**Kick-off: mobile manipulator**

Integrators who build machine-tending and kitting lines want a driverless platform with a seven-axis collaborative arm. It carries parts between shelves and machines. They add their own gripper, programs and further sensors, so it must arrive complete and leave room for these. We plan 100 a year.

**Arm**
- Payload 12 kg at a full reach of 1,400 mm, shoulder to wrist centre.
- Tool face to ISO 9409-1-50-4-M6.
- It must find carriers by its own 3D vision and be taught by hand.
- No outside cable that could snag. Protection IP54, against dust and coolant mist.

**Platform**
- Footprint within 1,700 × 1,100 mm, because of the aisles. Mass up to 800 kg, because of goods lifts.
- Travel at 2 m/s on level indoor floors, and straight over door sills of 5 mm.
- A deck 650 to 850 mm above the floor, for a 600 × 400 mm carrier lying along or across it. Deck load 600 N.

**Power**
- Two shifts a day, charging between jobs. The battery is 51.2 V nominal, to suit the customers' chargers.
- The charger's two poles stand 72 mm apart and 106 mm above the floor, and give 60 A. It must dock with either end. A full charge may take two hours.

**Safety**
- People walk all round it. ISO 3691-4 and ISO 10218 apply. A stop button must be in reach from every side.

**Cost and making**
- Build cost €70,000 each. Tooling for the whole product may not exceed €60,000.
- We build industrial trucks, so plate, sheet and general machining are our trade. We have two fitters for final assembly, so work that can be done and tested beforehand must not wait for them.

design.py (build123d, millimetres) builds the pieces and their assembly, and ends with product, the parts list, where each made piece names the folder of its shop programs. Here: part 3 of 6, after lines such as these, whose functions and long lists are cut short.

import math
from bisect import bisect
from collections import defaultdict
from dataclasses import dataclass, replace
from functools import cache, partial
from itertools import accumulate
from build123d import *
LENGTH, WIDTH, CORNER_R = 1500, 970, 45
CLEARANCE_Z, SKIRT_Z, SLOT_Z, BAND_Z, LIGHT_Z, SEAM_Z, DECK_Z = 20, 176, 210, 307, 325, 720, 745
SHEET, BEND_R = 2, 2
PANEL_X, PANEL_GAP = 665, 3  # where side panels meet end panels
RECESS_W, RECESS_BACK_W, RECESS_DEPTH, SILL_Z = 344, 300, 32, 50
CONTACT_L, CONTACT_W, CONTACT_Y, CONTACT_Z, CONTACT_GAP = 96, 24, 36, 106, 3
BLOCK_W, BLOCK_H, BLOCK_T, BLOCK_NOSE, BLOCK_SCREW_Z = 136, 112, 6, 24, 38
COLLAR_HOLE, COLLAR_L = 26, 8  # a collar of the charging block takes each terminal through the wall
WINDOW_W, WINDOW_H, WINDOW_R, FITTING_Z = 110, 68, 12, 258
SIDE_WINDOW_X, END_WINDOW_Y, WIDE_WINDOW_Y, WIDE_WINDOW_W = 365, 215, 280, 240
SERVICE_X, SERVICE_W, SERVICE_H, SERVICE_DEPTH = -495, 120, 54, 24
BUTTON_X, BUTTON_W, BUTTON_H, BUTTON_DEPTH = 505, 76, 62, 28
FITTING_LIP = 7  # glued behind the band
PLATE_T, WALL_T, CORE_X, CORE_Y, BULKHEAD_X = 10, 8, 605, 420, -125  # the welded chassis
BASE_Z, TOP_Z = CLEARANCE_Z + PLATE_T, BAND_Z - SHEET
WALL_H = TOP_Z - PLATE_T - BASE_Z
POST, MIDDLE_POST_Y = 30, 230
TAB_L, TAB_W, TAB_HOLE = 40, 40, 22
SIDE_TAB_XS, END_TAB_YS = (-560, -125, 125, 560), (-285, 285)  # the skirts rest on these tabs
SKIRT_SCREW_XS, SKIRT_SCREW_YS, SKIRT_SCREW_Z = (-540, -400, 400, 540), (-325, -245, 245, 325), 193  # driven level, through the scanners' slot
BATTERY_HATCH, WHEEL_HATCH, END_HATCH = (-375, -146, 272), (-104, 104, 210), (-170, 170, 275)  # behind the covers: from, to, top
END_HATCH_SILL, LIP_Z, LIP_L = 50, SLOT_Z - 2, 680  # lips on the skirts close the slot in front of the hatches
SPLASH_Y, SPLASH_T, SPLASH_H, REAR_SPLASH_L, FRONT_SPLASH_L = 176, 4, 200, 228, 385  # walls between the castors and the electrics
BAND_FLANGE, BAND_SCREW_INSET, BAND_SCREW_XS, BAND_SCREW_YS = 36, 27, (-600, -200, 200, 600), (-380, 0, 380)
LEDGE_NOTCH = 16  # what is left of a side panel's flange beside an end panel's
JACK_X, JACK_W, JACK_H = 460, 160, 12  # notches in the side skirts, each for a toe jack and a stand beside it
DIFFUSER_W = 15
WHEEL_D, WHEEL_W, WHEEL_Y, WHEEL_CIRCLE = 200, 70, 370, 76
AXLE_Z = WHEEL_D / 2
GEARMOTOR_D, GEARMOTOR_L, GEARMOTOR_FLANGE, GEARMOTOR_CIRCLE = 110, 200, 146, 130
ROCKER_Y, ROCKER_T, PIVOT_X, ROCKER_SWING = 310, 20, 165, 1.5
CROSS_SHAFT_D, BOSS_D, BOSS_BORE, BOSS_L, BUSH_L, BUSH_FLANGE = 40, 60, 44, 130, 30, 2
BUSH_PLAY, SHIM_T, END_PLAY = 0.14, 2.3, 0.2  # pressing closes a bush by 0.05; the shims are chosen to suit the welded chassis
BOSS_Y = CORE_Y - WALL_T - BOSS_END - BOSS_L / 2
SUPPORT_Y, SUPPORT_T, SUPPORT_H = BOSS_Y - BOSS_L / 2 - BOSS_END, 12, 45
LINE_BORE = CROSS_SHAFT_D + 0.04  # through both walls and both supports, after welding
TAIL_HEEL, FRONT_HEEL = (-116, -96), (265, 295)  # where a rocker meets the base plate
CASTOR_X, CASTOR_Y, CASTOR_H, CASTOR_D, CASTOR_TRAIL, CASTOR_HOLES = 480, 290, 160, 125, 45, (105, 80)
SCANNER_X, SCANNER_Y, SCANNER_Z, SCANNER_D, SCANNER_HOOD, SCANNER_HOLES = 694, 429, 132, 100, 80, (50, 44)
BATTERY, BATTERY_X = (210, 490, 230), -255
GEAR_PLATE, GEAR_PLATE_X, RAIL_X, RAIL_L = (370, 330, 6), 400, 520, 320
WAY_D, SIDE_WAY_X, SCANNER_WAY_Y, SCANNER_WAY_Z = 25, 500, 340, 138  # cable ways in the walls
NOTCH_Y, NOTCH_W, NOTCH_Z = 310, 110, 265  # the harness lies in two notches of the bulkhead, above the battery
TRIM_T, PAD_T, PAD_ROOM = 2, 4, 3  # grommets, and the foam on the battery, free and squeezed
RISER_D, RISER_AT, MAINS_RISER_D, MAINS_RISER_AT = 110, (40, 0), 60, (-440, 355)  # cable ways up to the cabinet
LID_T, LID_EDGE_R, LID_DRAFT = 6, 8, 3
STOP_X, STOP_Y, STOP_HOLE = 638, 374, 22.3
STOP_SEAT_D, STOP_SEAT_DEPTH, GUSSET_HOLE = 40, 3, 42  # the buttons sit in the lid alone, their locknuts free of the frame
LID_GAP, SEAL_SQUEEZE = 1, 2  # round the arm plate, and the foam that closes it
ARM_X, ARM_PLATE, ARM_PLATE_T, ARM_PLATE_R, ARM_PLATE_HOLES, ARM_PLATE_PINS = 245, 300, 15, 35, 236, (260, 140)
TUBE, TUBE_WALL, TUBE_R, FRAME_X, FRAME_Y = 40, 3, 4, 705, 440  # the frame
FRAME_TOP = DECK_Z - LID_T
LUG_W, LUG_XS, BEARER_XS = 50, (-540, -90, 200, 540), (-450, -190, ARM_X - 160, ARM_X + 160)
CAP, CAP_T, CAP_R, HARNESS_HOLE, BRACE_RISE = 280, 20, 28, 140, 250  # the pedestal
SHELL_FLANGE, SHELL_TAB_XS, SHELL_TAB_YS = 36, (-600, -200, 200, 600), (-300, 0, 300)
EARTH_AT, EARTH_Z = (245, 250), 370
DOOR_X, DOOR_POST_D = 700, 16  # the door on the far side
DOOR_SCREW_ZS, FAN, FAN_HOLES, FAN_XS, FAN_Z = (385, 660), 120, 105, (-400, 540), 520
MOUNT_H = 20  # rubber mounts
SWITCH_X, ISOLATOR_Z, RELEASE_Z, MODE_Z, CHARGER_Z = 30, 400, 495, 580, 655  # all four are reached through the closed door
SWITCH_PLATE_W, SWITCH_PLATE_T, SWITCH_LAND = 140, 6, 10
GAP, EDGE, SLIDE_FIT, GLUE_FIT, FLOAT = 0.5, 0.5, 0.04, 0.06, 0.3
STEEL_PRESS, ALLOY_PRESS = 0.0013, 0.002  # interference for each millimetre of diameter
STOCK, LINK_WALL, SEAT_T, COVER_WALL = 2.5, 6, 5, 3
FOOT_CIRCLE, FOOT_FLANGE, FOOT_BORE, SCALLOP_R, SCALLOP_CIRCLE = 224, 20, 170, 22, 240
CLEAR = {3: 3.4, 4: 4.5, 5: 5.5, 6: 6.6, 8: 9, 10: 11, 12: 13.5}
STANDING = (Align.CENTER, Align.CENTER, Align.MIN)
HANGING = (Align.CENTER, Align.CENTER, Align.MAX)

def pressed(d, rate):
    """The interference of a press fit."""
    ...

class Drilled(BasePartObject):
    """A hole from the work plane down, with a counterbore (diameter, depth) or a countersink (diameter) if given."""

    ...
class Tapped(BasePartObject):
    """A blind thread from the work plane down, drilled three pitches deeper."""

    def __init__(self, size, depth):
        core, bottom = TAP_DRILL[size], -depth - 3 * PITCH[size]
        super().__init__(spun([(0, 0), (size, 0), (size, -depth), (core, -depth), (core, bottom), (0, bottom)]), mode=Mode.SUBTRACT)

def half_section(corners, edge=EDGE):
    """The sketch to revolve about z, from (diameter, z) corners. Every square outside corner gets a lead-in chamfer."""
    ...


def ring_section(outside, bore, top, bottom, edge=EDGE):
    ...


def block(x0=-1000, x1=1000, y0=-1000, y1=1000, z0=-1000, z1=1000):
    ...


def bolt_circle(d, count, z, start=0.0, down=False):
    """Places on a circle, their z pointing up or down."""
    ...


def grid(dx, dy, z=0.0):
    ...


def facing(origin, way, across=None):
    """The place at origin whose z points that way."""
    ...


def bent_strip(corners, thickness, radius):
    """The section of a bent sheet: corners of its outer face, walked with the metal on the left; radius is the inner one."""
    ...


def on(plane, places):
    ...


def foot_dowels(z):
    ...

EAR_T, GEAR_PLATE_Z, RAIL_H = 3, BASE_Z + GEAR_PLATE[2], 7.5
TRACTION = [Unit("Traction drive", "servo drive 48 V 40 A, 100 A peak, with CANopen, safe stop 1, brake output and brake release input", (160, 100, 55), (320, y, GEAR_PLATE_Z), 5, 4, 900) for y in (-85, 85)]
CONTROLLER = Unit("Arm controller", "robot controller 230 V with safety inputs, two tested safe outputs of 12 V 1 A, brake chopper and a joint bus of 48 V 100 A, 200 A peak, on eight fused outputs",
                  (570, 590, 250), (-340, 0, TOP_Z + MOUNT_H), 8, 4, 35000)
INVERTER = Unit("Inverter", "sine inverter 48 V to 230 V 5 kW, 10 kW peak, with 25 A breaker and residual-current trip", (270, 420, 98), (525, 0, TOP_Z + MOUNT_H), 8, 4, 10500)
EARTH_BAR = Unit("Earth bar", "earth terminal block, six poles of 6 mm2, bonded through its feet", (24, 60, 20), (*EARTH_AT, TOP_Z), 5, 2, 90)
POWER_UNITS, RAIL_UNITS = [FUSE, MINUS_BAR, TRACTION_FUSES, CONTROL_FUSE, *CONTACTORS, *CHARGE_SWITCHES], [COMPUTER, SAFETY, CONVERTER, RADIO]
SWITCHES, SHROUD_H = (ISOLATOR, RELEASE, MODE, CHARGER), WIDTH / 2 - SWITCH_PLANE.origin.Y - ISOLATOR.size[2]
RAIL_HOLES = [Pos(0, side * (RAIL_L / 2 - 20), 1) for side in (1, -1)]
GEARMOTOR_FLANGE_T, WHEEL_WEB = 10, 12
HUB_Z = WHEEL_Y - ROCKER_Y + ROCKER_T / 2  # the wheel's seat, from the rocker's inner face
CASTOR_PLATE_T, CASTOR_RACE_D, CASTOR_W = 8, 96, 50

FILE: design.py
def make_castor_plate():
    """z = 0 is the face that bears on the shelf."""
    with BuildPart() as plate:
        with BuildSketch():
            RectangleRounded(CASTOR_HOLES[0] + 30, CASTOR_HOLES[1] + 30, 12)
        extrude(amount=-CASTOR_PLATE_T)
        Cylinder(CASTOR_RACE_D / 2, 20, align=HANGING)
        with Locations(*grid(*CASTOR_HOLES)):
            Drilled(CLEAR[10], CASTOR_PLATE_T)
        Drilled(24.2, 20, counterbore=(40, 7))
    return plate.part


def make_castor_fork():
    axle = (-CASTOR_TRAIL, CASTOR_D / 2 - CASTOR_H)
    with BuildPart() as fork:
        revolve(half_section([(0, -1), (36, -1), (36, -6.9), (24, -6.9), (24, -20.1), (CASTOR_RACE_D, -20.1), (CASTOR_RACE_D, -32), (0, -32)]), Axis.Z)
        with BuildSketch(Plane.XZ.offset(CASTOR_W / 2 + 0.5), Plane.XZ.offset(-CASTOR_W / 2 - 4.5)):
            Polygon((-36, -30), (axle[0] - 18, axle[1]), (axle[0] + 14, axle[1] - 11), (36, -30), align=None)
            with Locations(axle):
                Circle(18)
        extrude(amount=4)
        with Locations(Pos(axle[0], 0, axle[1]) * Rot(90, 0, 0)):
            Cylinder(10, CASTOR_W + 2)
    return fork.part


def make_castor_wheel():
    with BuildPart() as wheel:
        revolve(ring_section(CASTOR_D, 20.2, CASTOR_W / 2, -CASTOR_W / 2, 3), Axis.Z)
    return wheel.part


def make_bush():
    with BuildPart() as bush:
        bore, outside = CROSS_SHAFT_D + BUSH_PLAY, BOSS_BORE + pressed(BOSS_BORE, STEEL_PRESS)
        revolve(half_section([(bore, BUSH_FLANGE), (BOSS_BORE + 10, BUSH_FLANGE), (BOSS_BORE + 10, 0), (outside, 0), (outside, -BUSH_L), (bore, -BUSH_L)]), Axis.Z)
    return bush.part


CIRCLIP_GROOVE, CIRCLIP_T = 37.5, 1.75  # DIN 471, 40


def make_circlip():
    with BuildPart() as clip:
        revolve(ring_section(CIRCLIP_GROOVE + 9, CIRCLIP_GROOVE, CIRCLIP_T, 0, 0), Axis.Z)
        add(block(x0=0, y0=-2, y1=2), mode=Mode.SUBTRACT)
    return clip.part


def make_washer(outside, bore, thickness):
    with BuildPart() as washer:
        revolve(ring_section(outside, bore, thickness, 0, 0), Axis.Z)
    return washer.part


def make_mount():
    with BuildPart() as mount:
        revolve(half_section([(0, -8), (8, -8), (8, 0), (30, 0), (30, MOUNT_H), (8, MOUNT_H), (8, MOUNT_H - 9), (0, MOUNT_H - 9)]), Axis.Z)
    return mount.part


def make_grommet(hole, wall):
    with BuildPart() as grommet:
        lip, bore, half = hole + 2 * TRIM_T, hole - 2 * TRIM_T, wall / 2
        revolve(half_section([(bore, half + TRIM_T), (lip, half + TRIM_T), (lip, half), (hole, half), (hole, -half), (lip, -half), (lip, -half - TRIM_T), (bore, -half - TRIM_T)]), Axis.Z)
    return grommet.part


def make_edge_trim():
    """Along y, on an edge at z = 0."""
    with BuildPart() as trim:
        with Locations((0, 0, TRIM_T)):
            Box(WALL_T + 2 * TRIM_T, NOTCH_W - 1, 12, align=HANGING)
        Box(WALL_T, NOTCH_W, 12, align=HANGING, mode=Mode.SUBTRACT)
    return trim.part


EARTH_TAG_L = 12


def make_earth_tag():
    with BuildPart() as tag:
        Cylinder(15, 1.5, align=STANDING)
        Box(6.3, 0.8, EARTH_TAG_L, align=STANDING)  # DIN 46244
    return tag.part


FAN_T, GUARD_T = 38, 2


def make_fan():
    with BuildPart() as fan:
        with BuildSketch():
            RectangleRounded(FAN, FAN, 6)
            Circle(FAN / 2 - 4, mode=Mode.SUBTRACT)
            Circle(22)
            with PolarLocations(FAN / 3, 7):
                Rectangle(FAN / 3, 9)
        extrude(amount=-FAN_T)
        for r in range(27, FAN // 2 - 4, 7):  # the finger guards
            for top in (0, GUARD_T - FAN_T):
                revolve(ring_section(2 * r + GUARD_T, 2 * r - GUARD_T, top, top - GUARD_T, 0), Axis.Z)
        with Locations(*grid(FAN_HOLES, FAN_HOLES)):
            Drilled(4, 12)
    return fan.part


# ---------------------------------------------------------------- Bought fittings
BARREL_D, BARREL_L = 22, 30  # 22 mm control devices, IEC 60947-5-1


def make_stop_body():
    with BuildPart() as body:
        revolve(half_section([(0, -BARREL_L), (BARREL_D, -BARREL_L), (BARREL_D, 0), (39, 0), (39, 7), (30, 7), (30, 10), (0, 10)]), Axis.Z)
    return body.part


def make_stop_mushroom():
    with BuildPart() as mushroom:
        revolve(half_section([(0, 10), (35, 10), (42, 22), (42, 25), (38, 26.5), (0, 27)], 0), Axis.Z)
    return mushroom.part


def make_locknut():
    with BuildPart() as nut:
        with BuildSketch():
            RegularPolygon(13.5, 6, major_radius=False)
            Circle(BARREL_D / 2, mode=Mode.SUBTRACT)
        extrude(amount=5)
    return nut.part


def make_service_panel():
    with BuildPart() as panel:
        with BuildSketch():
            RectangleRounded(SERVICE_W - 26, SERVICE_H - 22, 6)
        extrude(amount=5)
        Cylinder(BARREL_D / 2, BARREL_L, align=HANGING)
        with Locations(*((x, 0, 5) for x in (-28, 0, 28))):
            Drilled(16, 3)
    return panel.part


CONTACT_T, CONTACT_SEAT, CONTACT_BOSS, CONTACT_WASHER_T = 13, 9, 12, 1.6
CONTACT_TERMINAL = Pos(0, 0, -CONTACT_SEAT - COLLAR_L) * Rot(180, 0, 0)


def make_contact():
    with BuildPart() as contact:
        with BuildSketch():
            SlotOverall(CONTACT_L, CONTACT_W, rotation=90)
        extrude(amount=CONTACT_T)
        fillet(contact.edges().group_by(Axis.Z)[-1], 3)
        Cylinder(CONTACT_BOSS / 2, CONTACT_SEAT + COLLAR_L, align=HANGING)  # takes the screw's force off the plastic
        with Locations(CONTACT_TERMINAL):
            Drilled(6, 15)
    return contact.part


def make_tapping_screw():
    with BuildPart() as screw:
        revolve(half_section([(0, 3.1), (5, 3.1), (8, 1.5), (8, 0), (4.2, 0), (4.2, -14), (2, -16), (0, -16)], 0), Axis.Z)
    return screw.part


STRIP_W, STRIP_T, STRIP_Z = 10, 3, (BAND_Z + LIGHT_Z) / 2


def make_light_strip():
    with BuildPart() as strip:
        with BuildSketch():
            RectangleRounded(2 * (FRAME_X + STRIP_T), 2 * (FRAME_Y + STRIP_T), STRIP_T)
            Rectangle(2 * FRAME_X, 2 * FRAME_Y, mode=Mode.SUBTRACT)
        extrude(amount=STRIP_W / 2, both=True)
    return strip.part


# ---------------------------------------------------------------- Chassis
TURNS = (Location(), Rot(0, 0, 180))  # the platform's covers repeat after half a turn
INNER_X, INNER_Y = CORE_X - WALL_T, CORE_Y - WALL_T
SCANNER_AT = [turn * Pos(-SCANNER_X, -SCANNER_Y, SCANNER_Z) * Rot(0, 0, 45) for turn in TURNS]
BRACKET_T, BRACKET_W, BRACKET_WEB = 4, 70, 49
BRACKET_HOLES = [Pos(BRACKET_WEB + 26, y, BASE_Z + BRACKET_T - SCANNER_Z) for y in (-20, 20)]
STRAP_HOLES = grid(44, BATTERY[1] + 52)
GEAR_PLATE_HOLES = grid(GEAR_PLATE[0] - 24, GEAR_PLATE[1] - 18)
CORNER_POSTS = grid(2 * INNER_X - POST, 2 * INNER_Y - POST)
MIDDLE_POSTS = [Pos(BULKHEAD_X + (WALL_T + POST) / 2, side * MIDDLE_POST_Y) for side in (1, -1)]
POSTS = CORNER_POSTS + MIDDLE_POSTS
FRAME_BOLTS = [Pos(x, side * (FRAME_Y - TUBE - TAB_HOLE)) for x in LUG_XS for side in (1, -1)]
SIDE_BAND_HOLES = [Pos(x, BAND_SCREW_INSET - WIDTH / 2) for x in BAND_SCREW_XS]
END_BAND_HOLES = [Pos(BAND_SCREW_INSET - LENGTH / 2, y) for y in BAND_SCREW_YS]
SIDE_SKIRT_HOLES = [facing((x, -CORE_Y - SHEET, SKIRT_SCREW_Z), (0, -1, 0)) for x in SKIRT_SCREW_XS]
END_SKIRT_HOLES = [facing((-CORE_X - SHEET, y, SKIRT_SCREW_Z), (-1, 0, 0)) for y in SKIRT_SCREW_YS]
SIDE_WAY_XS = (-SIDE_WAY_X, SIDE_WINDOW_X, SIDE_WAY_X)


def flat(places):
    """The same places, in a sketch."""
    return [(place.position.X, place.position.Y) for place in places]


def holes(places, d):
    return Sketch([Face(Wire.make_circle(d / 2)).moved(Pos(spot)) for spot in flat(places)])


def make_base_plate():
    with BuildPart() as plate:
        with BuildSketch():
            RectangleRounded(LENGTH - 6, WIDTH - 6, CORNER_R - 3)
            with GridLocations(2 * CASTOR_X, 2 * CASTOR_Y, 2, 2):
                Circle(CASTOR_TRAIL + CASTOR_D / 2, mode=Mode.SUBTRACT)
            with GridLocations(0, WIDTH, 1, 2):  # open to the edge: a wheel comes off sideways
                RectangleRounded(WHEEL_D - 20, WIDTH - 2 * (ROCKER_Y - 30), 10, mode=Mode.SUBTRACT)
            for x in (JACK_X - JACK_W / 2, JACK_X + JACK_W / 2):  # nicks show the jack's places when the skirts are off
                with GridLocations(2 * x, WIDTH - 6, 2, 2):
                    Rectangle(6, 12, mode=Mode.SUBTRACT)
            add(holes([place for unit in POWER_UNITS for place in unit.places()], 5), mode=Mode.SUBTRACT)
            add(holes([at * hole for at in SCANNER_AT for hole in BRACKET_HOLES] + [Pos(GEAR_PLATE_X, 0) * hole for hole in GEAR_PLATE_HOLES], 6), mode=Mode.SUBTRACT)
            add(holes([Pos(BATTERY_X, 0) * hole for hole in STRAP_HOLES], 8), mode=Mode.SUBTRACT)
        extrude(amount=PLATE_T)
    return plate.part


def make_top_plate():
    with BuildPart() as plate:
        with BuildSketch():
            RectangleRounded(LENGTH - 16, WIDTH - 16, CORNER_R - 8)
            add([holes([Pos(RISER_AT)], RISER_D), holes([Pos(MAINS_RISER_AT)], MAINS_RISER_D)], mode=Mode.SUBTRACT)
            add(holes([turn * hole for turn in TURNS for hole in SIDE_BAND_HOLES + END_BAND_HOLES] + EARTH_BAR.places(), 5), mode=Mode.SUBTRACT)
            add(holes(CONTROLLER.places() + INVERTER.places(), 8), mode=Mode.SUBTRACT)
            add(holes(FRAME_BOLTS, 10), mode=Mode.SUBTRACT)
        extrude(amount=-PLATE_T)
        with Locations(*POSTS):
            Drilled(CLEAR[10], PLATE_T, countersink=22.4)
    return plate.part


def hatch(start, end, top, sill=0):
    """A service opening in a wall. Walls are drawn flat, with y up from the base plate."""
    with BuildSketch() as opening:
        with Locations(((start + end) / 2, top - BASE_Z)):
            RectangleRounded(end - start, top - sill, 6, align=(Align.CENTER, Align.MAX))
    return opening.sketch

def make_side_wall():
    with BuildPart() as wall:
        with BuildSketch():
            Rectangle(2 * CORE_X, WALL_H, align=(Align.CENTER, Align.MIN))
            add(holes([Pos(PIVOT_X, AXLE_Z - BASE_Z)], LINE_BORE), mode=Mode.SUBTRACT)
            add(holes([Pos(x, FITTING_Z - BASE_Z) for x in SIDE_WAY_XS], WAY_D), mode=Mode.SUBTRACT)
            add(holes([Pos(x, SKIRT_SCREW_Z - BASE_Z) for x in SKIRT_SCREW_XS], 6), mode=Mode.SUBTRACT)
            add([hatch(*BATTERY_HATCH), hatch(*WHEEL_HATCH)], mode=Mode.SUBTRACT)
        extrude(amount=WALL_T / 2, both=True)
    return wall.part


def make_end_wall():
    with BuildPart() as wall:
        with BuildSketch():
            Rectangle(2 * INNER_Y, WALL_H, align=(Align.CENTER, Align.MIN))
            add(holes([Pos(-SCANNER_WAY_Y, SCANNER_WAY_Z - BASE_Z)], WAY_D), mode=Mode.SUBTRACT)
            add(holes([Pos(y, SKIRT_SCREW_Z - BASE_Z) for y in SKIRT_SCREW_YS], 6), mode=Mode.SUBTRACT)
            add(hatch(*END_HATCH, END_HATCH_SILL), mode=Mode.SUBTRACT)
        extrude(amount=WALL_T / 2, both=True)
    return wall.part


def make_bulkhead():
    with BuildPart() as wall:
        with BuildSketch():
            Rectangle(2 * INNER_Y, WALL_H, align=(Align.CENTER, Align.MIN))
            with Locations((0, NOTCH_Z - BASE_Z)), GridLocations(2 * NOTCH_Y, 0, 2, 1):
                Rectangle(NOTCH_W, WALL_H, align=(Align.CENTER, Align.MIN), mode=Mode.SUBTRACT)
        extrude(amount=WALL_T / 2, both=True)
    return wall.part


def make_splash_wall(length):
    with BuildPart() as wall:
        with BuildSketch():
            Rectangle(length, SPLASH_H, align=(Align.CENTER, Align.MIN))
        extrude(amount=SPLASH_T / 2, both=True)
    return wall.part


def make_post():
    with BuildPart() as post:
        Box(POST, POST, WALL_H, align=HANGING)
        Tapped(10, 24)
    return post.part


def make_tab():
    """Backs a cover, or takes its screw. x = 0 is its welded edge, z = 0 its top."""
    with BuildPart() as tab:
        with BuildSketch():
            Rectangle(TAB_L, TAB_W, align=(Align.MIN, Align.CENTER))
            add(holes([Pos(TAB_HOLE, 0)], 6), mode=Mode.SUBTRACT)
        extrude(amount=-WALL_T)
    return tab.part


def make_castor_shelf():
    """Fits the corner of the walls, round the post. Its origin is the castor's axis."""
    x, y = INNER_X - CASTOR_X, INNER_Y - CASTOR_Y
    with BuildPart() as shelf:
        with BuildSketch():
            Polygon((-x, -70), (80, -70), (80, y), (POST - x, y), (POST - x, y - POST), (-x, y - POST), align=None)
            add(holes(grid(*CASTOR_HOLES), 10), mode=Mode.SUBTRACT)
        extrude(amount=PLATE_T / 2, both=True)
    return shelf.part


SET_SCREW_AT, SET_SCREW_L = facing((0, SUPPORT_H, 0), (0, 1, 0)), SUPPORT_H - CROSS_SHAFT_D // 2


def make_shaft_support():
    """Carries the cross shaft inside a rocker, and locks it with a set screw. Its origin is the pivot."""
    foot = BASE_Z - AXLE_Z
    with BuildPart() as support:
        with BuildSketch():
            Polygon((-60, foot), (60, foot), (35, SUPPORT_H), (-35, SUPPORT_H), align=None)
            Circle(LINE_BORE / 2, mode=Mode.SUBTRACT)
        extrude(amount=SUPPORT_T / 2, both=True)
        with Locations(SET_SCREW_AT):
            Drilled(6, SUPPORT_H)
    return support.part


def heel(x):
    """A point of the rocker's lower edge that lands on the base plate at the end of the swing."""
    swing = math.radians(ROCKER_SWING)
    return x, (abs(x - PIVOT_X) * math.sin(swing) + BASE_Z - AXLE_Z) / math.cos(swing)


def make_rocker():
    """Carries a wheel drive behind the pivot and a castor far ahead of it. Its origin is the wheel's axis."""
    shelf, nose, r, belly = CASTOR_H + PLATE_T - AXLE_Z, CASTOR_X + 60, GEARMOTOR_FLANGE / 2 + 4, -52
    with BuildPart() as rocker:
        with BuildSketch():
            Polygon(*map(heel, TAIL_HEEL), (TAIL_HEEL[1] + 10, belly), (FRONT_HEEL[0] - 10, belly), *map(heel, FRONT_HEEL), (CASTOR_X - 115, shelf), (nose, shelf),
                    (nose, shelf + 25), (CASTOR_X - 150, shelf + 50), (0, r), (TAIL_HEEL[0], -20), align=None)
            Circle(r)
            Circle(GEARMOTOR_D / 2 + 0.2, mode=Mode.SUBTRACT)
            add(holes(bolt_circle(GEARMOTOR_CIRCLE, 6, 0), 8), mode=Mode.SUBTRACT)
            add(holes([Pos(PIVOT_X, 0)], BOSS_D + 0.3), mode=Mode.SUBTRACT)
        extrude(amount=ROCKER_T / 2, both=True)
    return rocker.part


def make_rocker_shelf():
    with BuildPart() as shelf:
        with BuildSketch():
            RectangleRounded(CASTOR_HOLES[0] + 45, CASTOR_HOLES[1] + 40, 10)
            add(holes(grid(*CASTOR_HOLES), 10), mode=Mode.SUBTRACT)
        extrude(amount=PLATE_T)
    return shelf.part


def make_rocker_boss():
    with BuildPart() as boss:
        revolve(ring_section(BOSS_D, BOSS_BORE, BOSS_L / 2, -BOSS_L / 2, 1), Axis.Z)
    return boss.part


SHAFT_END, GROOVE_Y, GROOVE_W = CORE_Y + 8, CORE_Y + GAP, CIRCLIP_T + 0.1


def make_cross_shaft():
    end = [(CROSS_SHAFT_D, GROOVE_Y), (CIRCLIP_GROOVE, GROOVE_Y), (CIRCLIP_GROOVE, GROOVE_Y + GROOVE_W), (CROSS_SHAFT_D, GROOVE_Y + GROOVE_W),
           (CROSS_SHAFT_D, SHAFT_END - 1), (CROSS_SHAFT_D - 2, SHAFT_END), (0, SHAFT_END)]
    with BuildPart() as shaft:
        revolve(half_section(end + [(d, -z) for d, z in reversed(end)], 0), Axis.Z)
    return shaft.part


def make_scanner_bracket():
    foot = BASE_Z + BRACKET_T - SCANNER_Z
    with BuildPart() as bracket:
        with BuildSketch(Plane.XZ):
            add(bent_strip([(BRACKET_WEB + 39, foot), (BRACKET_WEB, foot), (BRACKET_WEB, 0), (-36, 0)], BRACKET_T, 1.5 * BRACKET_T))
        extrude(amount=BRACKET_W / 2, both=True)
        with Locations(*grid(*SCANNER_HOLES)):
            Drilled(CLEAR[5], BRACKET_T)
        with Locations(*BRACKET_HOLES):
            Drilled(CLEAR[6], BRACKET_T)
    return bracket.part


def make_battery_tray():
    x = BATTERY[0] / 2 + SHEET + GAP
    with BuildPart() as tray:
        with BuildSketch(Plane.XZ):
            add(bent_strip([(-x, 40), (-x, 0), (x, 0), (x, 40)], SHEET, BEND_R))
        extrude(amount=BATTERY[1] / 2 + 42, both=True)
        with Locations(*(Pos(0, 0, SHEET) * hole for hole in STRAP_HOLES)):
            Drilled(CLEAR[8], SHEET)
    return tray.part


def make_battery_strap():
    y, foot, top = BATTERY[1] / 2 + SHEET + GAP, BATTERY[1] / 2 + 42, BATTERY[2] + PAD_ROOM + SHEET
    with BuildPart() as strap:
        with BuildSketch(Plane.YZ):
            add(bent_strip([(foot, SHEET), (y, SHEET), (y, top), (-y, top), (-y, SHEET), (-foot, SHEET)], SHEET, BEND_R))
        extrude(amount=38, both=True)
        with Locations(*(Pos(0, 0, SHEET) * hole for hole in STRAP_HOLES)):
            Drilled(CLEAR[8], SHEET)
    return strap.part


def make_battery_pad():
    """Foam under the strap, at its free thickness."""
    with BuildPart() as pad:
        with BuildSketch():
            RectangleRounded(70, BATTERY[1] - 30, 5)
        extrude(amount=-PAD_T)
    return pad.part


def make_gear_plate():
    """Spreads the traction drives' heat into the base plate, and carries the rail."""
    back = Pos(-GEAR_PLATE_X, 0)
    with BuildPart() as plate:
        with BuildSketch():
            RectangleRounded(GEAR_PLATE[0], GEAR_PLATE[1], 6)
            add(holes(GEAR_PLATE_HOLES, CLEAR[6]), mode=Mode.SUBTRACT)
            add(holes([back * place for unit in TRACTION for place in unit.places()] + [back * Pos(RAIL_X, 0) * hole for hole in RAIL_HOLES], 5), mode=Mode.SUBTRACT)
        extrude(amount=GEAR_PLATE[2])
    return plate.part


# ---------------------------------------------------------------- Covers of the platform, drawn for the -y side and the -x end
X, Y = LENGTH / 2, WIDTH / 2
END_X, ROLL_R = PANEL_X + PANEL_GAP, CORNER_R - SHEET
SIDE_FACE = Plane((0, -Y, FITTING_Z), x_dir=(1, 0, 0), z_dir=(0, -1, 0))
END_FACE = Plane((-X, 0, FITTING_Z), x_dir=(0, -1, 0), z_dir=(-1, 0, 0))
RECESS_BACK = Plane((RECESS_DEPTH - X, 0, CONTACT_Z), x_dir=(0, -1, 0), z_dir=(-1, 0, 0))
RECESS = [(SHEET - X, RECESS_W / 2), (RECESS_DEPTH - X, RECESS_BACK_W / 2), (RECESS_DEPTH - X, -RECESS_BACK_W / 2), (SHEET - X, -RECESS_W / 2)]


def ledge_notches(z):
    """Where an end panel's flat plate reaches in beside a side panel."""
    return [block(x0=CORE_X, y0=LEDGE_NOTCH - Y, z0=z - 5, z1=z + 40), block(x1=-CORE_X, y0=LEDGE_NOTCH - Y, z0=z - 5, z1=z + 40)]


def make_side_skirt():
    with BuildPart() as skirt:
        with BuildSketch(Plane.YZ):
            add(bent_strip([(-CORE_Y - SHEET, LIP_Z), (-CORE_Y - SHEET, SKIRT_Z), (-Y, SKIRT_Z), (-Y, CLEARANCE_Z)], SHEET, BEND_R))
        extrude(amount=PANEL_X, both=True)
        add(ledge_notches(SKIRT_Z), mode=Mode.SUBTRACT)
        add([block(x0=x - JACK_W / 2, x1=x + JACK_W / 2, z1=CLEARANCE_Z + JACK_H) for x in (-JACK_X, JACK_X)], mode=Mode.SUBTRACT)
        with Locations(*SIDE_SKIRT_HOLES):
            Drilled(CLEAR[6] + 1, SHEET)
    return skirt.part


def end_strip():
    return bent_strip([(-END_X, Y), (-X, Y), (-X, -Y), (-END_X, -Y)], SHEET, ROLL_R)


def make_end_skirt():
    with BuildPart() as skirt:
        with BuildSketch(Plane.XY.offset(CLEARANCE_Z)):
            add(end_strip())
        extrude(amount=SKIRT_Z - SHEET - CLEARANCE_Z)
        add(block(y0=-RECESS_W / 2, y1=RECESS_W / 2, z0=SILL_Z), mode=Mode.SUBTRACT)
    return skirt.part


def end_plan(inward=True):
    """The outline of an end panel's flat plates."""
    with BuildSketch() as plan:
        RectangleRounded(LENGTH, WIDTH, CORNER_R)
        split(bisect_by=Plane.YZ.offset(-END_X), keep=Keep.BOTTOM)
        if inward:
            with Locations((-END_X, 0)):
                Rectangle(END_X - CORE_X - 1, WIDTH - 2 * LEDGE_NOTCH - 2, align=(Align.MIN, Align.CENTER))
    return plan.sketch


def make_end_ledge():
    with BuildPart() as ledge:
        with BuildSketch():
            add(end_plan())
            Polygon((-X - 1, RECESS_W / 2), (-X - 1, -RECESS_W / 2), *RECESS[::-1], align=None, mode=Mode.SUBTRACT)
            with Locations((PANEL_X / 2 - SCANNER_X, -SCANNER_Y)):  # open inward: the skirt slides off past the scanner
                SlotCenterToCenter(PANEL_X, SCANNER_HOOD + 2, mode=Mode.SUBTRACT)
        extrude(amount=-SHEET)
    return ledge.part


def make_ledge_lip():
    """Stands on the ledge, and is screwed to the end wall"""
    with BuildPart() as lip:
        with Locations((-CORE_X, 0, SKIRT_Z)):
            Box(SHEET, LIP_L, LIP_Z - SKIRT_Z, align=(Align.MAX, Align.CENTER, Align.MIN))
        with Locations(*END_SKIRT_HOLES):
            Drilled(CLEAR[6] + 1, SHEET)
    return lip.part


BLOCK_HOLES = [Pos(0, z) for z in (-BLOCK_SCREW_Z, BLOCK_SCREW_Z)]
CONTACTS = [Pos(y, 0) for y in (-CONTACT_Y, CONTACT_Y)]


def make_recess_wall():
    with BuildPart() as wall:
        with BuildSketch(Plane.XY.offset(SILL_Z)):
            add(bent_strip(RECESS, SHEET, BEND_R))
        extrude(amount=SKIRT_Z - SHEET - SILL_Z)
        with Locations(*on(RECESS_BACK, CONTACTS)):
            Drilled(COLLAR_HOLE, SHEET)
        with Locations(*on(RECESS_BACK, BLOCK_HOLES)):
            Drilled(CLEAR[4], SHEET)
    return wall.part


def make_recess_sill():
    with BuildPart() as sill:
        Box(RECESS_DEPTH + 4, RECESS_W + 14, SHEET, align=(Align.MIN, Align.CENTER, Align.MAX))
    return sill.part


def make_charging_block():
    """The wedge that guides the charger's head and insulates the contacts. Its collars hold the cables' lugs clear of the steel wall."""
    with BuildPart() as wedge:
        with BuildSketch(Plane.XZ):
            Polygon((-BLOCK_W / 2, 0), (BLOCK_W / 2, 0), (BLOCK_W / 2, BLOCK_T), (8, BLOCK_NOSE), (-8, BLOCK_NOSE), (-BLOCK_W / 2, BLOCK_T), align=None)
        extrude(amount=BLOCK_H / 2 - GAP, both=True)
        with BuildSketch(Plane.XY.offset(CONTACT_SEAT)):
            with Locations(*CONTACTS):
                SlotOverall(CONTACT_L + 0.6, CONTACT_W + 0.6, rotation=90)
        extrude(amount=BLOCK_NOSE, mode=Mode.SUBTRACT)
        with BuildSketch(Plane.XY.offset(CONTACT_SEAT + SHEET)):  # an open gap runs round each contact
            with Locations(*CONTACTS):
                SlotOverall(CONTACT_L + 2 * CONTACT_GAP, CONTACT_W + 2 * CONTACT_GAP, rotation=90)
        extrude(amount=BLOCK_NOSE, mode=Mode.SUBTRACT)
        with Locations(*CONTACTS):
            Cylinder(COLLAR_HOLE / 2 - GAP, COLLAR_L, align=HANGING)
        with Locations(*(place * Pos(0, 0, CONTACT_SEAT) for place in CONTACTS)):
            Drilled(CONTACT_BOSS + GAP, CONTACT_SEAT + COLLAR_L)
        with Locations(*(place * Rot(180, 0, 0) for place in BLOCK_HOLES)):
            Drilled(3.3, 17)
    return wedge.part


def make_side_band():
    with BuildPart() as band:
        with BuildSketch(Plane.YZ):
            add(bent_strip([(BAND_FLANGE - Y, BAND_Z), (-Y, BAND_Z), (-Y, SLOT_Z), (-CORE_Y - 1, SLOT_Z)], SHEET, BEND_R))
        extrude(amount=PANEL_X, both=True)
        add(ledge_notches(SLOT_Z), mode=Mode.SUBTRACT)
        with BuildSketch(SIDE_FACE):
            with GridLocations(2 * SIDE_WINDOW_X, 0, 2, 1):
                RectangleRounded(WINDOW_W, WINDOW_H, WINDOW_R)
            with Locations((SERVICE_X, 0)):
                RectangleRounded(SERVICE_W, SERVICE_H, 8)
            with Locations((BUTTON_X, 0)):
                RectangleRounded(BUTTON_W, BUTTON_H, 8)
        extrude(amount=-SHEET, mode=Mode.SUBTRACT)
        with Locations(*(Pos(0, 0, BAND_Z) * hole for hole in SIDE_BAND_HOLES)):
            Drilled(CLEAR[5] + 1, SHEET)
    return band.part


def make_end_band():
    with BuildPart() as band:
        with BuildSketch(Plane.XY.offset(SLOT_Z + SHEET)):
            add(end_strip())
        extrude(amount=BAND_Z - SLOT_Z - 2 * SHEET)
        with BuildSketch(END_FACE):
            with Locations((END_WINDOW_Y, 0)):
                RectangleRounded(WINDOW_W, WINDOW_H, WINDOW_R)
            with Locations((-WIDE_WINDOW_Y, 0)):
                RectangleRounded(WIDE_WINDOW_W, WINDOW_H, WINDOW_R)
        extrude(amount=-SHEET, mode=Mode.SUBTRACT)
    return band.part


def make_end_roof():
    with BuildPart() as roof:
        extrude(end_plan(), amount=SHEET, dir=(0, 0, 1))
    return roof.part


def make_end_rim():
    with BuildPart() as rim:
        with BuildSketch():
            add(end_plan(inward=False))
            RectangleRounded(LENGTH - 2 * BAND_FLANGE, WIDTH - 2 * BAND_FLANGE, CORNER_R - BAND_FLANGE, mode=Mode.SUBTRACT)
            add(holes(END_BAND_HOLES, CLEAR[5] + 1), mode=Mode.SUBTRACT)
        extrude(amount=-SHEET)
    return rim.part


def window_hollow(width=WINDOW_W):
    with BuildPart() as hollow:
        with BuildSketch(Plane.XY.offset(-SHEET)):
            RectangleRounded(width - 1 - 2 * SHEET, WINDOW_H - 1 - 2 * SHEET, WINDOW_R - GAP - SHEET)
        extrude(amount=-SHEET)
    return hollow.part


def make_window(width=WINDOW_W):
    """A plastic pane in the steel band. Two have an antenna behind them; the others blank places for further sensors. z = 0 is the band's outer face."""
    with BuildPart() as window:
        with BuildSketch():
            RectangleRounded(width - 1, WINDOW_H - 1, WINDOW_R - GAP)
        extrude(amount=-SHEET)
        with BuildSketch(Plane.XY.offset(-SHEET)):
            RectangleRounded(width + 2 * FITTING_LIP, WINDOW_H + 2 * FITTING_LIP, WINDOW_R + FITTING_LIP)
        extrude(amount=-SHEET)
        add(window_hollow(width), mode=Mode.SUBTRACT)
    return window.part


def make_cup(width, height, depth):
    """Sinks a button or the service panel into the band."""
    with BuildPart() as cup:
        with BuildSketch(Plane.XY.offset(-SHEET)):
            RectangleRounded(width + 2 * FITTING_LIP, height + 2 * FITTING_LIP, 8 + FITTING_LIP)
        extrude(amount=-SHEET)
        with BuildSketch():
            RectangleRounded(width - 0.6, height - 0.6, 7.7)
        extrude(amount=-depth - COVER_WALL)
        with BuildSketch():
            RectangleRounded(width - 5, height - 5, 5.5)
        extrude(amount=-depth, mode=Mode.SUBTRACT)
        Drilled(STOP_HOLE, depth + COVER_WALL)
    return cup.part


def make_side_light_line():
    """The light line lies on the bands in four lengths, and each comes off with its band."""
    with BuildPart() as line:
        with BuildSketch():
            Rectangle(2 * (END_X - GAP), DIFFUSER_W, align=(Align.CENTER, Align.MIN))
        extrude(amount=LIGHT_Z - BAND_Z)
    return line.part


def make_end_light_line():
    with BuildPart() as line:
        with BuildSketch():
            add(end_plan(inward=False))
            RectangleRounded(LENGTH - 2 * DIFFUSER_W, WIDTH - 2 * DIFFUSER_W, CORNER_R - DIFFUSER_W, mode=Mode.SUBTRACT)
        extrude(amount=LIGHT_Z - BAND_Z)
    return line.part


# ---------------------------------------------------------------- Cabinet
POST_H, PEDESTAL_H = FRAME_TOP - TOP_Z - 2 * TUBE, DECK_Z - CAP_T - TOP_Z - TUBE
GUSSET, GUSSET_T, SHELL_Z = 70, 3, LIGHT_Z + 1
SHELL_SIDE_HOLES = [Pos(x, -FRAME_Y - TAB_HOLE, SEAM_Z) for x in SHELL_TAB_XS]
SHELL_END_HOLES = [Pos(-FRAME_X - TAB_HOLE, y, SEAM_Z) for y in SHELL_TAB_YS]
DOOR_FACE = Plane((0, Y, 0), x_dir=(-1, 0, 0), z_dir=(0, 1, 0))
DOOR_HOLES = on(DOOR_FACE, [Pos(side * (FRAME_X - TUBE / 2), z) for side in (1, -1) for z in DOOR_SCREW_ZS])
FANS = on(DOOR_FACE, [Pos(-x, FAN_Z) for x in FAN_XS])
STOPS = grid(2 * STOP_X, 2 * STOP_Y, DECK_Z - STOP_SEAT_DEPTH)
EARTH_TAGS = {"Shell": facing((EARTH_AT[0], SHEET - Y, EARTH_Z), (0, 1, 0)), "Door": facing((EARTH_AT[0], Y - SHEET, EARTH_Z), (0, -1, 0)),
              "Rear panel": facing((X - SHEET, EARTH_AT[1], EARTH_Z), (-1, 0, 0))}
FRAME_EARTH = Pos(EARTH_AT[0] + 55, FRAME_Y - TUBE / 2, TOP_Z + TUBE)
PLATE_PINS = grid(*ARM_PLATE_PINS) + grid(*ARM_PLATE_PINS[::-1])


def tube_section():
    with BuildSketch() as section:
        RectangleRounded(TUBE, TUBE, TUBE_R)
        RectangleRounded(TUBE - 2 * TUBE_WALL, TUBE - 2 * TUBE_WALL, TUBE_R - TUBE_WALL, mode=Mode.SUBTRACT)
    return section.sketch


def make_tube(length):
    """A member of the frame, along x"""
    with BuildPart() as tube:
        extrude(Plane.YZ * tube_section(), amount=length / 2, both=True)
    return tube.part


def make_frame_lug():
    """Bolts the frame to the top plate, or the lid to the frame, through solid metal. x = 0 is its welded edge"""
    with BuildPart() as lug:
        with BuildSketch():
            Rectangle(TAB_L, LUG_W, align=(Align.MIN, Align.CENTER))
            add(holes([Pos(TAB_HOLE, 0)], CLEAR[10] + 1), mode=Mode.SUBTRACT)
        extrude(amount=WALL_T)
    return lug.part


BRACE_L = BRACE_RISE * math.sqrt(2) - TUBE


def make_brace():
    with BuildPart() as brace:
        add(make_tube(BRACE_L + 2 * TUBE))
        for side in (1, -1):
            split(bisect_by=Plane((side * BRACE_L / 2, 0, 0), z_dir=(side, -1, 0)), keep=Keep.BOTTOM)
    return brace.part


def make_pedestal_cap():
    with BuildPart() as cap:
        with BuildSketch():
            RectangleRounded(CAP, CAP, CAP_R)
            Circle(HARNESS_HOLE / 2, mode=Mode.SUBTRACT)
            add(holes(grid(ARM_PLATE_HOLES, ARM_PLATE_HOLES), 12), mode=Mode.SUBTRACT)
            add(holes([PLATE_PINS[0], PLATE_PINS[3]], 8 - 0.02), mode=Mode.SUBTRACT)
        extrude(amount=-CAP_T)
    return cap.part


def make_gusset():
    """Braces a top corner of the frame, and backs the lid round a stop button"""
    with BuildPart() as gusset:
        with BuildSketch():
            Polygon((0, 0), (GUSSET, 0), (GUSSET, GUSSET / 2), (GUSSET / 2, GUSSET), (0, GUSSET), align=None)
            add(holes([Pos(FRAME_X - TUBE - STOP_X, FRAME_Y - TUBE - STOP_Y)], GUSSET_HOLE), mode=Mode.SUBTRACT)
        extrude(amount=GUSSET_T / 2, both=True)
    return gusset.part


def make_cap_seal():
    """Foam round the pedestal cap, at its free size. The lid's opening squeezes it"""
    grow = LID_GAP + SEAL_SQUEEZE
    with BuildPart() as seal:
        with BuildSketch():
            RectangleRounded(ARM_PLATE + 2 * grow, ARM_PLATE + 2 * grow, ARM_PLATE_R + grow)
            RectangleRounded(CAP, CAP, CAP_R, mode=Mode.SUBTRACT)
        extrude(amount=-LID_T)
    return seal.part


def make_switch_plate():
    """Stands between the rails behind the door. z = 0 is its outer face"""
    with BuildPart() as plate:
        with BuildSketch():
            with Locations((TOP_Z + TUBE, 0)):
                Rectangle(POST_H, SWITCH_PLATE_W, align=(Align.MIN, Align.CENTER))
            for unit in SWITCHES:
                with Locations(unit.at):
                    RectangleRounded(unit.size[0] - 2 * SWITCH_LAND, unit.size[1] - 2 * SWITCH_LAND, 6, mode=Mode.SUBTRACT)
            add(holes([place for unit in SWITCHES for place in unit.places()], 5), mode=Mode.SUBTRACT)
        extrude(amount=-SWITCH_PLATE_T)
    return plate.part


DOOR_POST_L = Y - SHEET - FRAME_Y


def make_door_post():
    with BuildPart() as post:
        Cylinder(DOOR_POST_D / 2, DOOR_POST_L, align=HANGING)
        Tapped(6, 14)
    return post.part


def shell_flange(face_y, length):
    """A top flange on a wall that looks to -y, and the notch that frees its bend."""
    root = SEAM_Z - 2 * (SHEET + BEND_R)
    section = bent_strip([(SHELL_FLANGE - face_y, SEAM_Z), (-face_y, SEAM_Z), (-face_y, root)], SHEET, BEND_R)
    return Solid.extrude(Plane.YZ.offset(-length / 2) * section, (length, 0, 0)), block(-length / 2 - 3, length / 2 + 3, y1=5 - face_y, z0=root)


def shell(corners, flanges, places):
    with BuildPart() as wall:
        with BuildSketch(Plane.XY.offset(SHELL_Z)):
            add(bent_strip(corners, SHEET, ROLL_R))
        extrude(amount=SEAM_Z - SHELL_Z)
        for turn, face_y, length in flanges:
            flange, notch = shell_flange(face_y, length)
            add(Rot(0, 0, turn) * notch, mode=Mode.SUBTRACT)
            add(Rot(0, 0, turn) * flange)
        with Locations(*places):
            Drilled(CLEAR[6] + 1, SHEET)
    return wall.part


SHELL_JOINT_Y, SIDE_FLANGE_L, END_FLANGE_L = Y - CORNER_R - 5, 1300, 700


def make_shell():
    """Goes round the near end and the near side without a seam."""
    return shell([(-DOOR_X - GAP, Y), (-X, Y), (-X, -Y), (X, -Y), (X, -SHELL_JOINT_Y)], [(0, Y, SIDE_FLANGE_L), (-90, X, END_FLANGE_L)], SHELL_SIDE_HOLES + SHELL_END_HOLES)


def make_rear_panel():
    return shell([(X, GAP - SHELL_JOINT_Y), (X, Y), (DOOR_X + GAP, Y)], [(90, X, END_FLANGE_L)], [TURNS[1] * hole for hole in SHELL_END_HOLES])


def make_door():
    with BuildPart() as door:
        with BuildSketch(Plane.YZ):
            add(bent_strip([(Y - 16, SHELL_Z), (Y, SHELL_Z), (Y, SEAM_Z), (Y - 16, SEAM_Z)], SHEET, BEND_R))
        extrude(amount=DOOR_X, both=True)
        with Locations(*DOOR_HOLES):
            Drilled(CLEAR[6] + 1, SHEET)
        for unit in SWITCHES:
            with Locations(DOOR_FACE.location * Pos(-SWITCH_X, unit.at[0])):
                Drilled(unit.shroud_d + 4, SHEET)
        for fan in FANS:
            with Locations(*(fan * hole for hole in grid(FAN_HOLES, FAN_HOLES))):
                Drilled(CLEAR[4], SHEET)
            with BuildSketch(Plane(fan)):
                with GridLocations(0, 12, 1, 8):
                    SlotOverall(88, 7)
            extrude(amount=-SHEET, mode=Mode.SUBTRACT)
    return door.part


LID_H = DECK_Z - SEAM_Z - 1


def lid_body(inset, height, below=0):
    """The lid's shape from its rim up, drawn in by a wall."""
    inset -= below * math.tan(math.radians(LID_DRAFT))
    with BuildPart() as body:
        with BuildSketch(Plane.XY.offset(-below)):
            RectangleRounded(LENGTH - 2 * inset, WIDTH - 2 * inset, CORNER_R - inset)
        extrude(amount=height + below, taper=LID_DRAFT)
        fillet(body.edges().group_by(Axis.Z)[-1], LID_EDGE_R - (LID_H - height))
    return body.part


def make_lid():
    with BuildPart() as lid:
        add(lid_body(0, LID_H))
        add(lid_body(LID_T, LID_H - LID_T), mode=Mode.SUBTRACT)
        with BuildSketch():
            with Locations((ARM_X, 0)):  # clear of the arm plate, so the lid lifts with the arm in place
                RectangleRounded(ARM_PLATE + 2 * LID_GAP, ARM_PLATE + 2 * LID_GAP, ARM_PLATE_R + LID_GAP)
        extrude(amount=LID_H, mode=Mode.SUBTRACT)
        with Locations(*grid(2 * STOP_X, 2 * STOP_Y, LID_H)):
            Drilled(STOP_HOLE, LID_T, counterbore=(STOP_SEAT_D, STOP_SEAT_DEPTH))
    return lid.part


def make_arm_plate():
    with BuildPart() as plate:
        with BuildSketch():
            RectangleRounded(ARM_PLATE, ARM_PLATE, ARM_PLATE_R)
            Circle(HARNESS_HOLE / 2, mode=Mode.SUBTRACT)
        extrude(amount=-ARM_PLATE_T)
        chamfer(plate.faces().sort_by(Axis.Z)[-1].outer_wire().edges(), 1.5)
        with Locations(*grid(ARM_PLATE_HOLES, ARM_PLATE_HOLES)):
            Drilled(CLEAR[12], ARM_PLATE_T, countersink=26.9)
        with Locations(*bolt_circle(FOOT_CIRCLE, 4, 0, 45)):
            Drilled(10, ARM_PLATE_T)
        with Locations(*PLATE_PINS):
            Drilled(8.05, ARM_PLATE_T)
        with Locations(*foot_dowels(0)):
            Drilled(8 - 0.02, ARM_PLATE_T)
    return plate.part


# ---------------------------------------------------------------- Putting it together
PLACES, BODIES, PIECES = defaultdict(list), defaultdict(list, chassis=[]), {}
JOINS, JOINTS, COUPLES, DRIVES, WHEELS, CABLES, ORDER = [], [], [], [], [], [], []
PARKED = Rot(0, 0, 90)  # the platform's length, its x above, lies along y
UP, DOWN = (0, 0, 1), (0, 0, -1)
FLIP, UPRIGHT, ACROSS = Rot(180, 0, 0), Rot(90, 0, 0), Rot(0, 0, 90)
SCREW_LENGTHS = (5, 6, 8, 10, 12, 14, 16, 20, 25, 30, 35, 40, 45, 50, 55, 60, 65, 70)
WASHER_T = 2  # ISO 7089, M10
SCREW_NORMS = {"Cap": "ISO4762", "Countersunk": "ISO10642", "Button": "ISO7380"}


def xyz(vector):
    return [round(v, 4) + 0.0 for v in Vector(vector)]


def world(vector):
    return xyz(spot(PARKED, vector))


def spot(at, *point):
    return (at * Pos(*point)).position


def heading(at, way=UP):
    return spot(at, *way) - at.position


def under(at, places):
    return [at * place for place in places]


def copy_of(name, body, at):
    PLACES[name].append(at)
    BODIES[body].append(copy := f"{name}-{len(PLACES[name])}")
    return copy


def copies(name, shape):
    return [PARKED * place * shape for place in PLACES[name]]


def join(kind, pieces, *others):
    JOINS.extend([piece, other, kind] for piece in pieces for group in others for other in group)


def hinge(name, on_body, moves, at, way=UP, **more):
    JOINTS.append({"name": name, "type": "hinge", "on": on_body, "moves": moves, "at": world(at.position), "axis": world(heading(at, way)), **more})


class Bench:
    """What is put together in one place, step by step. A way is given in the coordinates of the piece that takes it."""

    def __init__(self, name, body, steps=None):
        self.name, self.body, self.steps = name, body, [] if steps is None else steps

    def step(self, names, way, travel):
        self.steps.append({"put": names, "from": world(way), "travel": round(travel)} if self.steps else {"put": names})

    def round_corner(self, *moves):
        """The last step's way is several straight moves, from its place outward."""
        self.steps[-1] = {"put": self.steps[-1]["put"], "path": [world(move) for move in moves]}

    def put(self, name, places, way=UP, travel=50, body=None):
        """Copies that come the same way go in together."""
        ways = defaultdict(list)
        for at in places if isinstance(places, list) else [places]:
            ways[tuple(xyz(heading(at, way)))].append(copy_of(name, body or self.body, at))
        for world_way, names in ways.items():
            self.step(names, world_way, travel)
        return [name for names in ways.values() for name in names]

    def pour(self, name, at):
        self.steps.append({"put": (names := [copy_of(name, self.body, at)]), "in_place": "poured"})
        return names

    def unit(self, parts, way=UP, travel=50):
        """The parts of one bought unit, as (name, body, place)."""
        names = [copy_of(*part) for part in parts]
        self.step(names, heading(parts[0][2], way), travel)
        return [[name] for name in names]

    def screws(self, kind, size, room, places, body=None):
        """The longest stock screws that the room takes."""
        length = max(stock for stock in SCREW_LENGTHS if stock <= room)
        PIECES[name := f"{kind} screw M{size}x{length}"] = {"bought": f"{SCREW_NORMS[kind]} M{size}x{length}"}
        return self.put(name, places, UP, length + 2, body)

    def dowels(self, d, length, places, body=None):
        # The pins are m6, a hundredth or two larger than drawn
        PIECES[name := f"Dowel {d}x{length}"] = {"bought": f"ISO2338 {d}x{length}"}
        return self.put(name, places, UP, length + 2, body)

    def take(self, bench, way, travel):
        ORDER.append({"group": bench.name, "steps": bench.steps})
        self.step([f"@{bench.name}"], way, travel)


LINE = Bench("line", "chassis", ORDER)


# ---------------------------------------------------------------- Assembly: platform
def bolt_down(bench, grip, places):
    """M10 screws on washers, through a plate and into a chassis plate's whole thickness."""
    bench.put("Washer", places, UP, CASTOR_H)
    bench.screws("Cap", 10, WASHER_T + grip + PLATE_T, [place * Pos(0, 0, WASHER_T) for place in places])


def fit_castor(bench, name, at):
    """A swivel castor under a shelf. It comes up through the base plate, a little off centre."""
    axle = at * Pos(-CASTOR_TRAIL, 0, CASTOR_D / 2 - CASTOR_H) * Rot(-90, 0, 0)
    *_, wheel = bench.unit([("Castor plate", bench.body, at), ("Castor fork", f"{name} fork", at), ("Castor wheel", f"{name} wheel", axle)])
    bench.round_corner((10, 0, 0), (0, 0, -CASTOR_H))
    bolt_down(bench, CASTOR_PLATE_T, [at * hole * FLIP for hole in grid(*CASTOR_HOLES, -CASTOR_PLATE_T)])
    hinge(f"{name} swivel", bench.body, f"{name} fork", at)
    hinge(f"{name} wheel", f"{name} fork", f"{name} wheel", axle)
    WHEELS.append([f"{name} wheel", *wheel])


def fit_rocker(side, hand):
    rocker, wheel = Bench(f"{hand} rocker", f"{hand} rocker"), f"{hand} wheel"
    pivot = lambda y: facing((PIVOT_X, side * y, AXLE_Z), (0, side, 0), (1, 0, 0))
    drive = facing((0, side * (ROCKER_Y - ROCKER_T / 2), AXLE_Z), (0, side, 0), (1, 0, 0))
    seat, castor = drive * Pos(0, 0, HUB_Z), Pos(CASTOR_X, side * CASTOR_Y, CASTOR_H)
    plate = rocker.put("Rocker", Pos(0, side * ROCKER_Y, AXLE_Z) * UPRIGHT)
    boss = rocker.put("Rocker boss", pivot(BOSS_Y), UP, BOSS_L)
    join("weld", plate, boss, rocker.put("Rocker shelf", castor, DOWN))
    join("press", boss, rocker.put("Bush", [pivot(BOSS_Y + BOSS_L / 2), pivot(BOSS_Y - BOSS_L / 2) * FLIP]))
    case, hub = rocker.unit([("Wheel drive", rocker.body, drive), ("Wheel drive hub", wheel, drive)], DOWN, HUB_Z + 20)
    rocker.screws("Cap", 8, GEARMOTOR_FLANGE_T + ROCKER_T, under(drive, bolt_circle(GEARMOTOR_CIRCLE, 6, -GEARMOTOR_FLANGE_T, down=True)))
    _, tyre = rocker.unit([("Wheel centre", wheel, seat), ("Tyre", wheel, seat)])
    rocker.screws("Cap", 8, WHEEL_WEB + 15, under(seat, bolt_circle(WHEEL_CIRCLE, 6, WHEEL_WEB)), wheel)
    fit_castor(rocker, f"{hand} front castor", castor)
    LINE.take(rocker, UP, TOP_Z)
    # On a level floor the rocker stands still; over a sill it swings, until one of its heels lands on the base plate.
    hinge(rocker.body, "chassis", rocker.body, Pos(PIVOT_X, side * BOSS_Y, AXLE_Z), (0, 1, 0), range=[-ROCKER_SWING, ROCKER_SWING], holds_by="load")
    hinge(wheel, rocker.body, wheel, seat, (0, 0, side))
    DRIVES.append({"joint": wheel, "by": case + hub, "rated": 70, "peak": 200, "speed": round(math.degrees(2000 / AXLE_Z)), "brake": True})
    WHEELS.append([wheel, *tyre])

def build_chassis():
    base = LINE.put("Base plate", Pos(0, 0, CLEARANCE_Z))
    rise, tab_z = ((0, 1, 0), WALL_H + 10), SKIRT_Z - SHEET
    sides = [LINE.put("Side wall", Pos(0, side * (CORE_Y - WALL_T / 2), BASE_Z) * UPRIGHT, *rise) for side in (-1, 1)]
    ends = [LINE.put("End wall", turn * Pos(WALL_T / 2 - CORE_X, 0, BASE_Z) * ACROSS * UPRIGHT, *rise) for turn in TURNS]
    bulkhead = LINE.put("Bulkhead", Pos(BULKHEAD_X, 0, BASE_Z) * ACROSS * UPRIGHT, *rise)
    join("weld", base, *sides, *ends, bulkhead)
    join("weld", sides[0] + sides[1], *ends, bulkhead)
    for post in POSTS:
        join("weld", LINE.put("Post", Pos(0, 0, BASE_Z + WALL_H) * post, UP, WALL_H + 10), base, bulkhead if post in MIDDLE_POSTS else sides[post.position.Y > 0])
    for turn, side, end in zip(TURNS, sides, ends):
        join("weld", side, LINE.put("Tab", [turn * Pos(x, -CORE_Y, tab_z) * Rot(0, 0, -90) for x in SIDE_TAB_XS], (1, 0, 0)))
        join("weld", end, LINE.put("Tab", [turn * Pos(-CORE_X, y, tab_z) * Rot(0, 0, 180) for y in END_TAB_YS], (1, 0, 0)))
    castors = {side: Pos(-CASTOR_X, side * CASTOR_Y, CASTOR_H) for side in (-1, 1)}
    supports = [Pos(PIVOT_X, side * (SUPPORT_Y - SUPPORT_T / 2), AXLE_Z) * UPRIGHT for side in (-1, 1)]
    for side, castor in castors.items():
        shelf = LINE.put("Castor shelf", castor * Pos(0, 0, PLATE_T / 2) * Rot(180 * (side < 0), 0, 0), (0, 0, side), WALL_H)
        join("weld", shelf, sides[side > 0], ends[0])
    for name, x, end in (("Rear splash wall", REAR_SPLASH_L / 2 - INNER_X, ends[0]), ("Front splash wall", INNER_X - FRONT_SPLASH_L / 2, ends[1])):
        join("weld", LINE.put(name, [Pos(x, side * SPLASH_Y, BASE_Z) * UPRIGHT for side in (-1, 1)], *rise), base, end)
    join("weld", base, LINE.put("Shaft support", supports, *rise))

    # The chassis is welded, bored, tapped and coated before anything else goes in.
    for side, hand in ((-1, "right"), (1, "left")):
        fit_castor(LINE, f"{hand} rear castor", castors[side])
        fit_rocker(side, hand)
    shims = [facing((PIVOT_X, side * y, AXLE_Z), (0, side * way, 0), UP) for side in (-1, 1) for y, way in ((SUPPORT_Y, 1), (INNER_Y, -1))]
    LINE.put("Shim pack", shims, (1, 0, 0), TOP_Z)
    shaft = LINE.put("Cross shaft", Pos(PIVOT_X, 0, AXLE_Z) * UPRIGHT, UP, 2 * SHAFT_END + 10)
    join("snap", shaft, LINE.put("Circlip", [facing((PIVOT_X, side * GROOVE_Y, AXLE_Z), (0, side, 0), UP) for side in (-1, 1)], UP, 15))
    LINE.put("Set screw", [support * SET_SCREW_AT for support in supports], UP, SET_SCREW_L + 2)
    for turn, side, end, way in zip(TURNS, sides, ends, (-1, 1)):
        join("snap", side, LINE.put("Wall grommet", [facing((x, way * (CORE_Y - WALL_T / 2), FITTING_Z), (0, way, 0)) for x in SIDE_WAY_XS], UP, 20))
        join("snap", end, LINE.put("Wall grommet", turn * facing((WALL_T / 2 - CORE_X, -SCANNER_WAY_Y, SCANNER_WAY_Z), (-1, 0, 0)), UP, 20))
    join("glue", bulkhead, LINE.put("Edge trim", [Pos(BULKHEAD_X, side * NOTCH_Y, NOTCH_Z) for side in (-1, 1)]))


def fit_equipment():
    bay, gear = Pos(BATTERY_X, 0, BASE_Z), Bench("control gear", "chassis")
    LINE.put("Battery tray", bay, UP, TOP_Z)
    LINE.put("Battery", bay * Pos(0, 0, SHEET), (0, 1, 0), Y + BATTERY[1] / 2)  # through its hatch, as in service
    strap = Bench("battery strap", "chassis")
    join("glue", strap.put("Battery strap", bay * Pos(0, 0, SHEET)), strap.put("Battery pad", bay * Pos(0, 0, SHEET + BATTERY[2] + PAD_ROOM), DOWN, TOP_Z))
    LINE.take(strap, UP, TOP_Z)
    LINE.screws("Cap", 8, 2 * SHEET + PLATE_T, under(bay * Pos(0, 0, 2 * SHEET), STRAP_HOLES))
    for unit in POWER_UNITS:
        LINE.put(unit.name, Pos(unit.at), UP, TOP_Z)
        LINE.screws("Cap", unit.screw, EAR_T + PLATE_T, unit.places())
    gear.put("Gear plate", Pos(GEAR_PLATE_X, 0, BASE_Z))
    rail = gear.put("Rail", Pos(RAIL_X, 0, GEAR_PLATE_Z))
    gear.screws("Cap", 5, 1 + GEAR_PLATE[2], under(Pos(RAIL_X, 0, GEAR_PLATE_Z), RAIL_HOLES))
    for unit in RAIL_UNITS:
        join("snap", rail, gear.put(unit.name, Pos(unit.at)))
    for unit in TRACTION:
        gear.put(unit.name, Pos(unit.at))
        gear.screws("Cap", unit.screw, EAR_T + GEAR_PLATE[2], unit.places())
    LINE.take(gear, UP, TOP_Z)
    LINE.screws("Cap", 6, GEAR_PLATE[2] + PLATE_T, under(Pos(GEAR_PLATE_X, 0, GEAR_PLATE_Z), GEAR_PLATE_HOLES))
    for end, at in zip(("rear", "front"), SCANNER_AT):
        scanner = Bench(f"{end} scanner", "chassis")
        scanner.put("Scanner bracket", at)
        scanner.put("Scanner", at)
        scanner.screws("Cap", 5, BRACKET_T + 9, [at * hole * FLIP for hole in grid(*SCANNER_HOLES, -BRACKET_T)])
        LINE.take(scanner, UP, TOP_Z)
        LINE.screws("Cap", 6, BRACKET_T + PLATE_T, under(at, BRACKET_HOLES))


def fit_skirts(turn, end):
    skirt, back = Bench(f"{end} skirt", "chassis"), turn * RECESS_BACK.location
    wall = skirt.put("End skirt", turn)
    sill = skirt.put("Recess sill", turn * Pos(SHEET - X, 0, SILL_Z), (1, 0, 0))
    recess = skirt.put("Recess wall", turn, UP, SKIRT_Z)
    ledge = skirt.put("End ledge", turn * Pos(0, 0, SKIRT_Z))
    join("weld", wall, sill, recess, ledge)
    join("weld", recess, sill, ledge)
    join("weld", ledge, skirt.put("Ledge lip", turn))
    skirt.put("Charging block", back)
    skirt.put("Tapping screw", [back * hole * Pos(0, 0, -SHEET) * FLIP for hole in BLOCK_HOLES], UP, 20)
    contacts = under(back * Pos(0, 0, CONTACT_SEAT), CONTACTS)
    skirt.put("Charging contact", contacts)
    skirt.put("Contact washer", [contact * CONTACT_TERMINAL for contact in contacts])
    skirt.screws("Cap", 6, 14, [contact * CONTACT_TERMINAL * Pos(0, 0, CONTACT_WASHER_T) for contact in contacts])
    LINE.take(skirt, heading(back), X - CORE_X + 10)
    LINE.put("Side skirt", turn, (0, -1, 0), Y - CORE_Y + 10)
    LINE.screws("Button", 6, SHEET + WALL_T, under(turn, SIDE_SKIRT_HOLES + END_SKIRT_HOLES))


def fit_stop(bench, at, grip):
    bench.unit([("Stop button", "chassis", at), ("Stop button head", "chassis", at)], UP, BARREL_L + 30)
    bench.put("Locknut", at * Pos(0, 0, -grip) * FLIP, UP, BARREL_L - grip + 2)
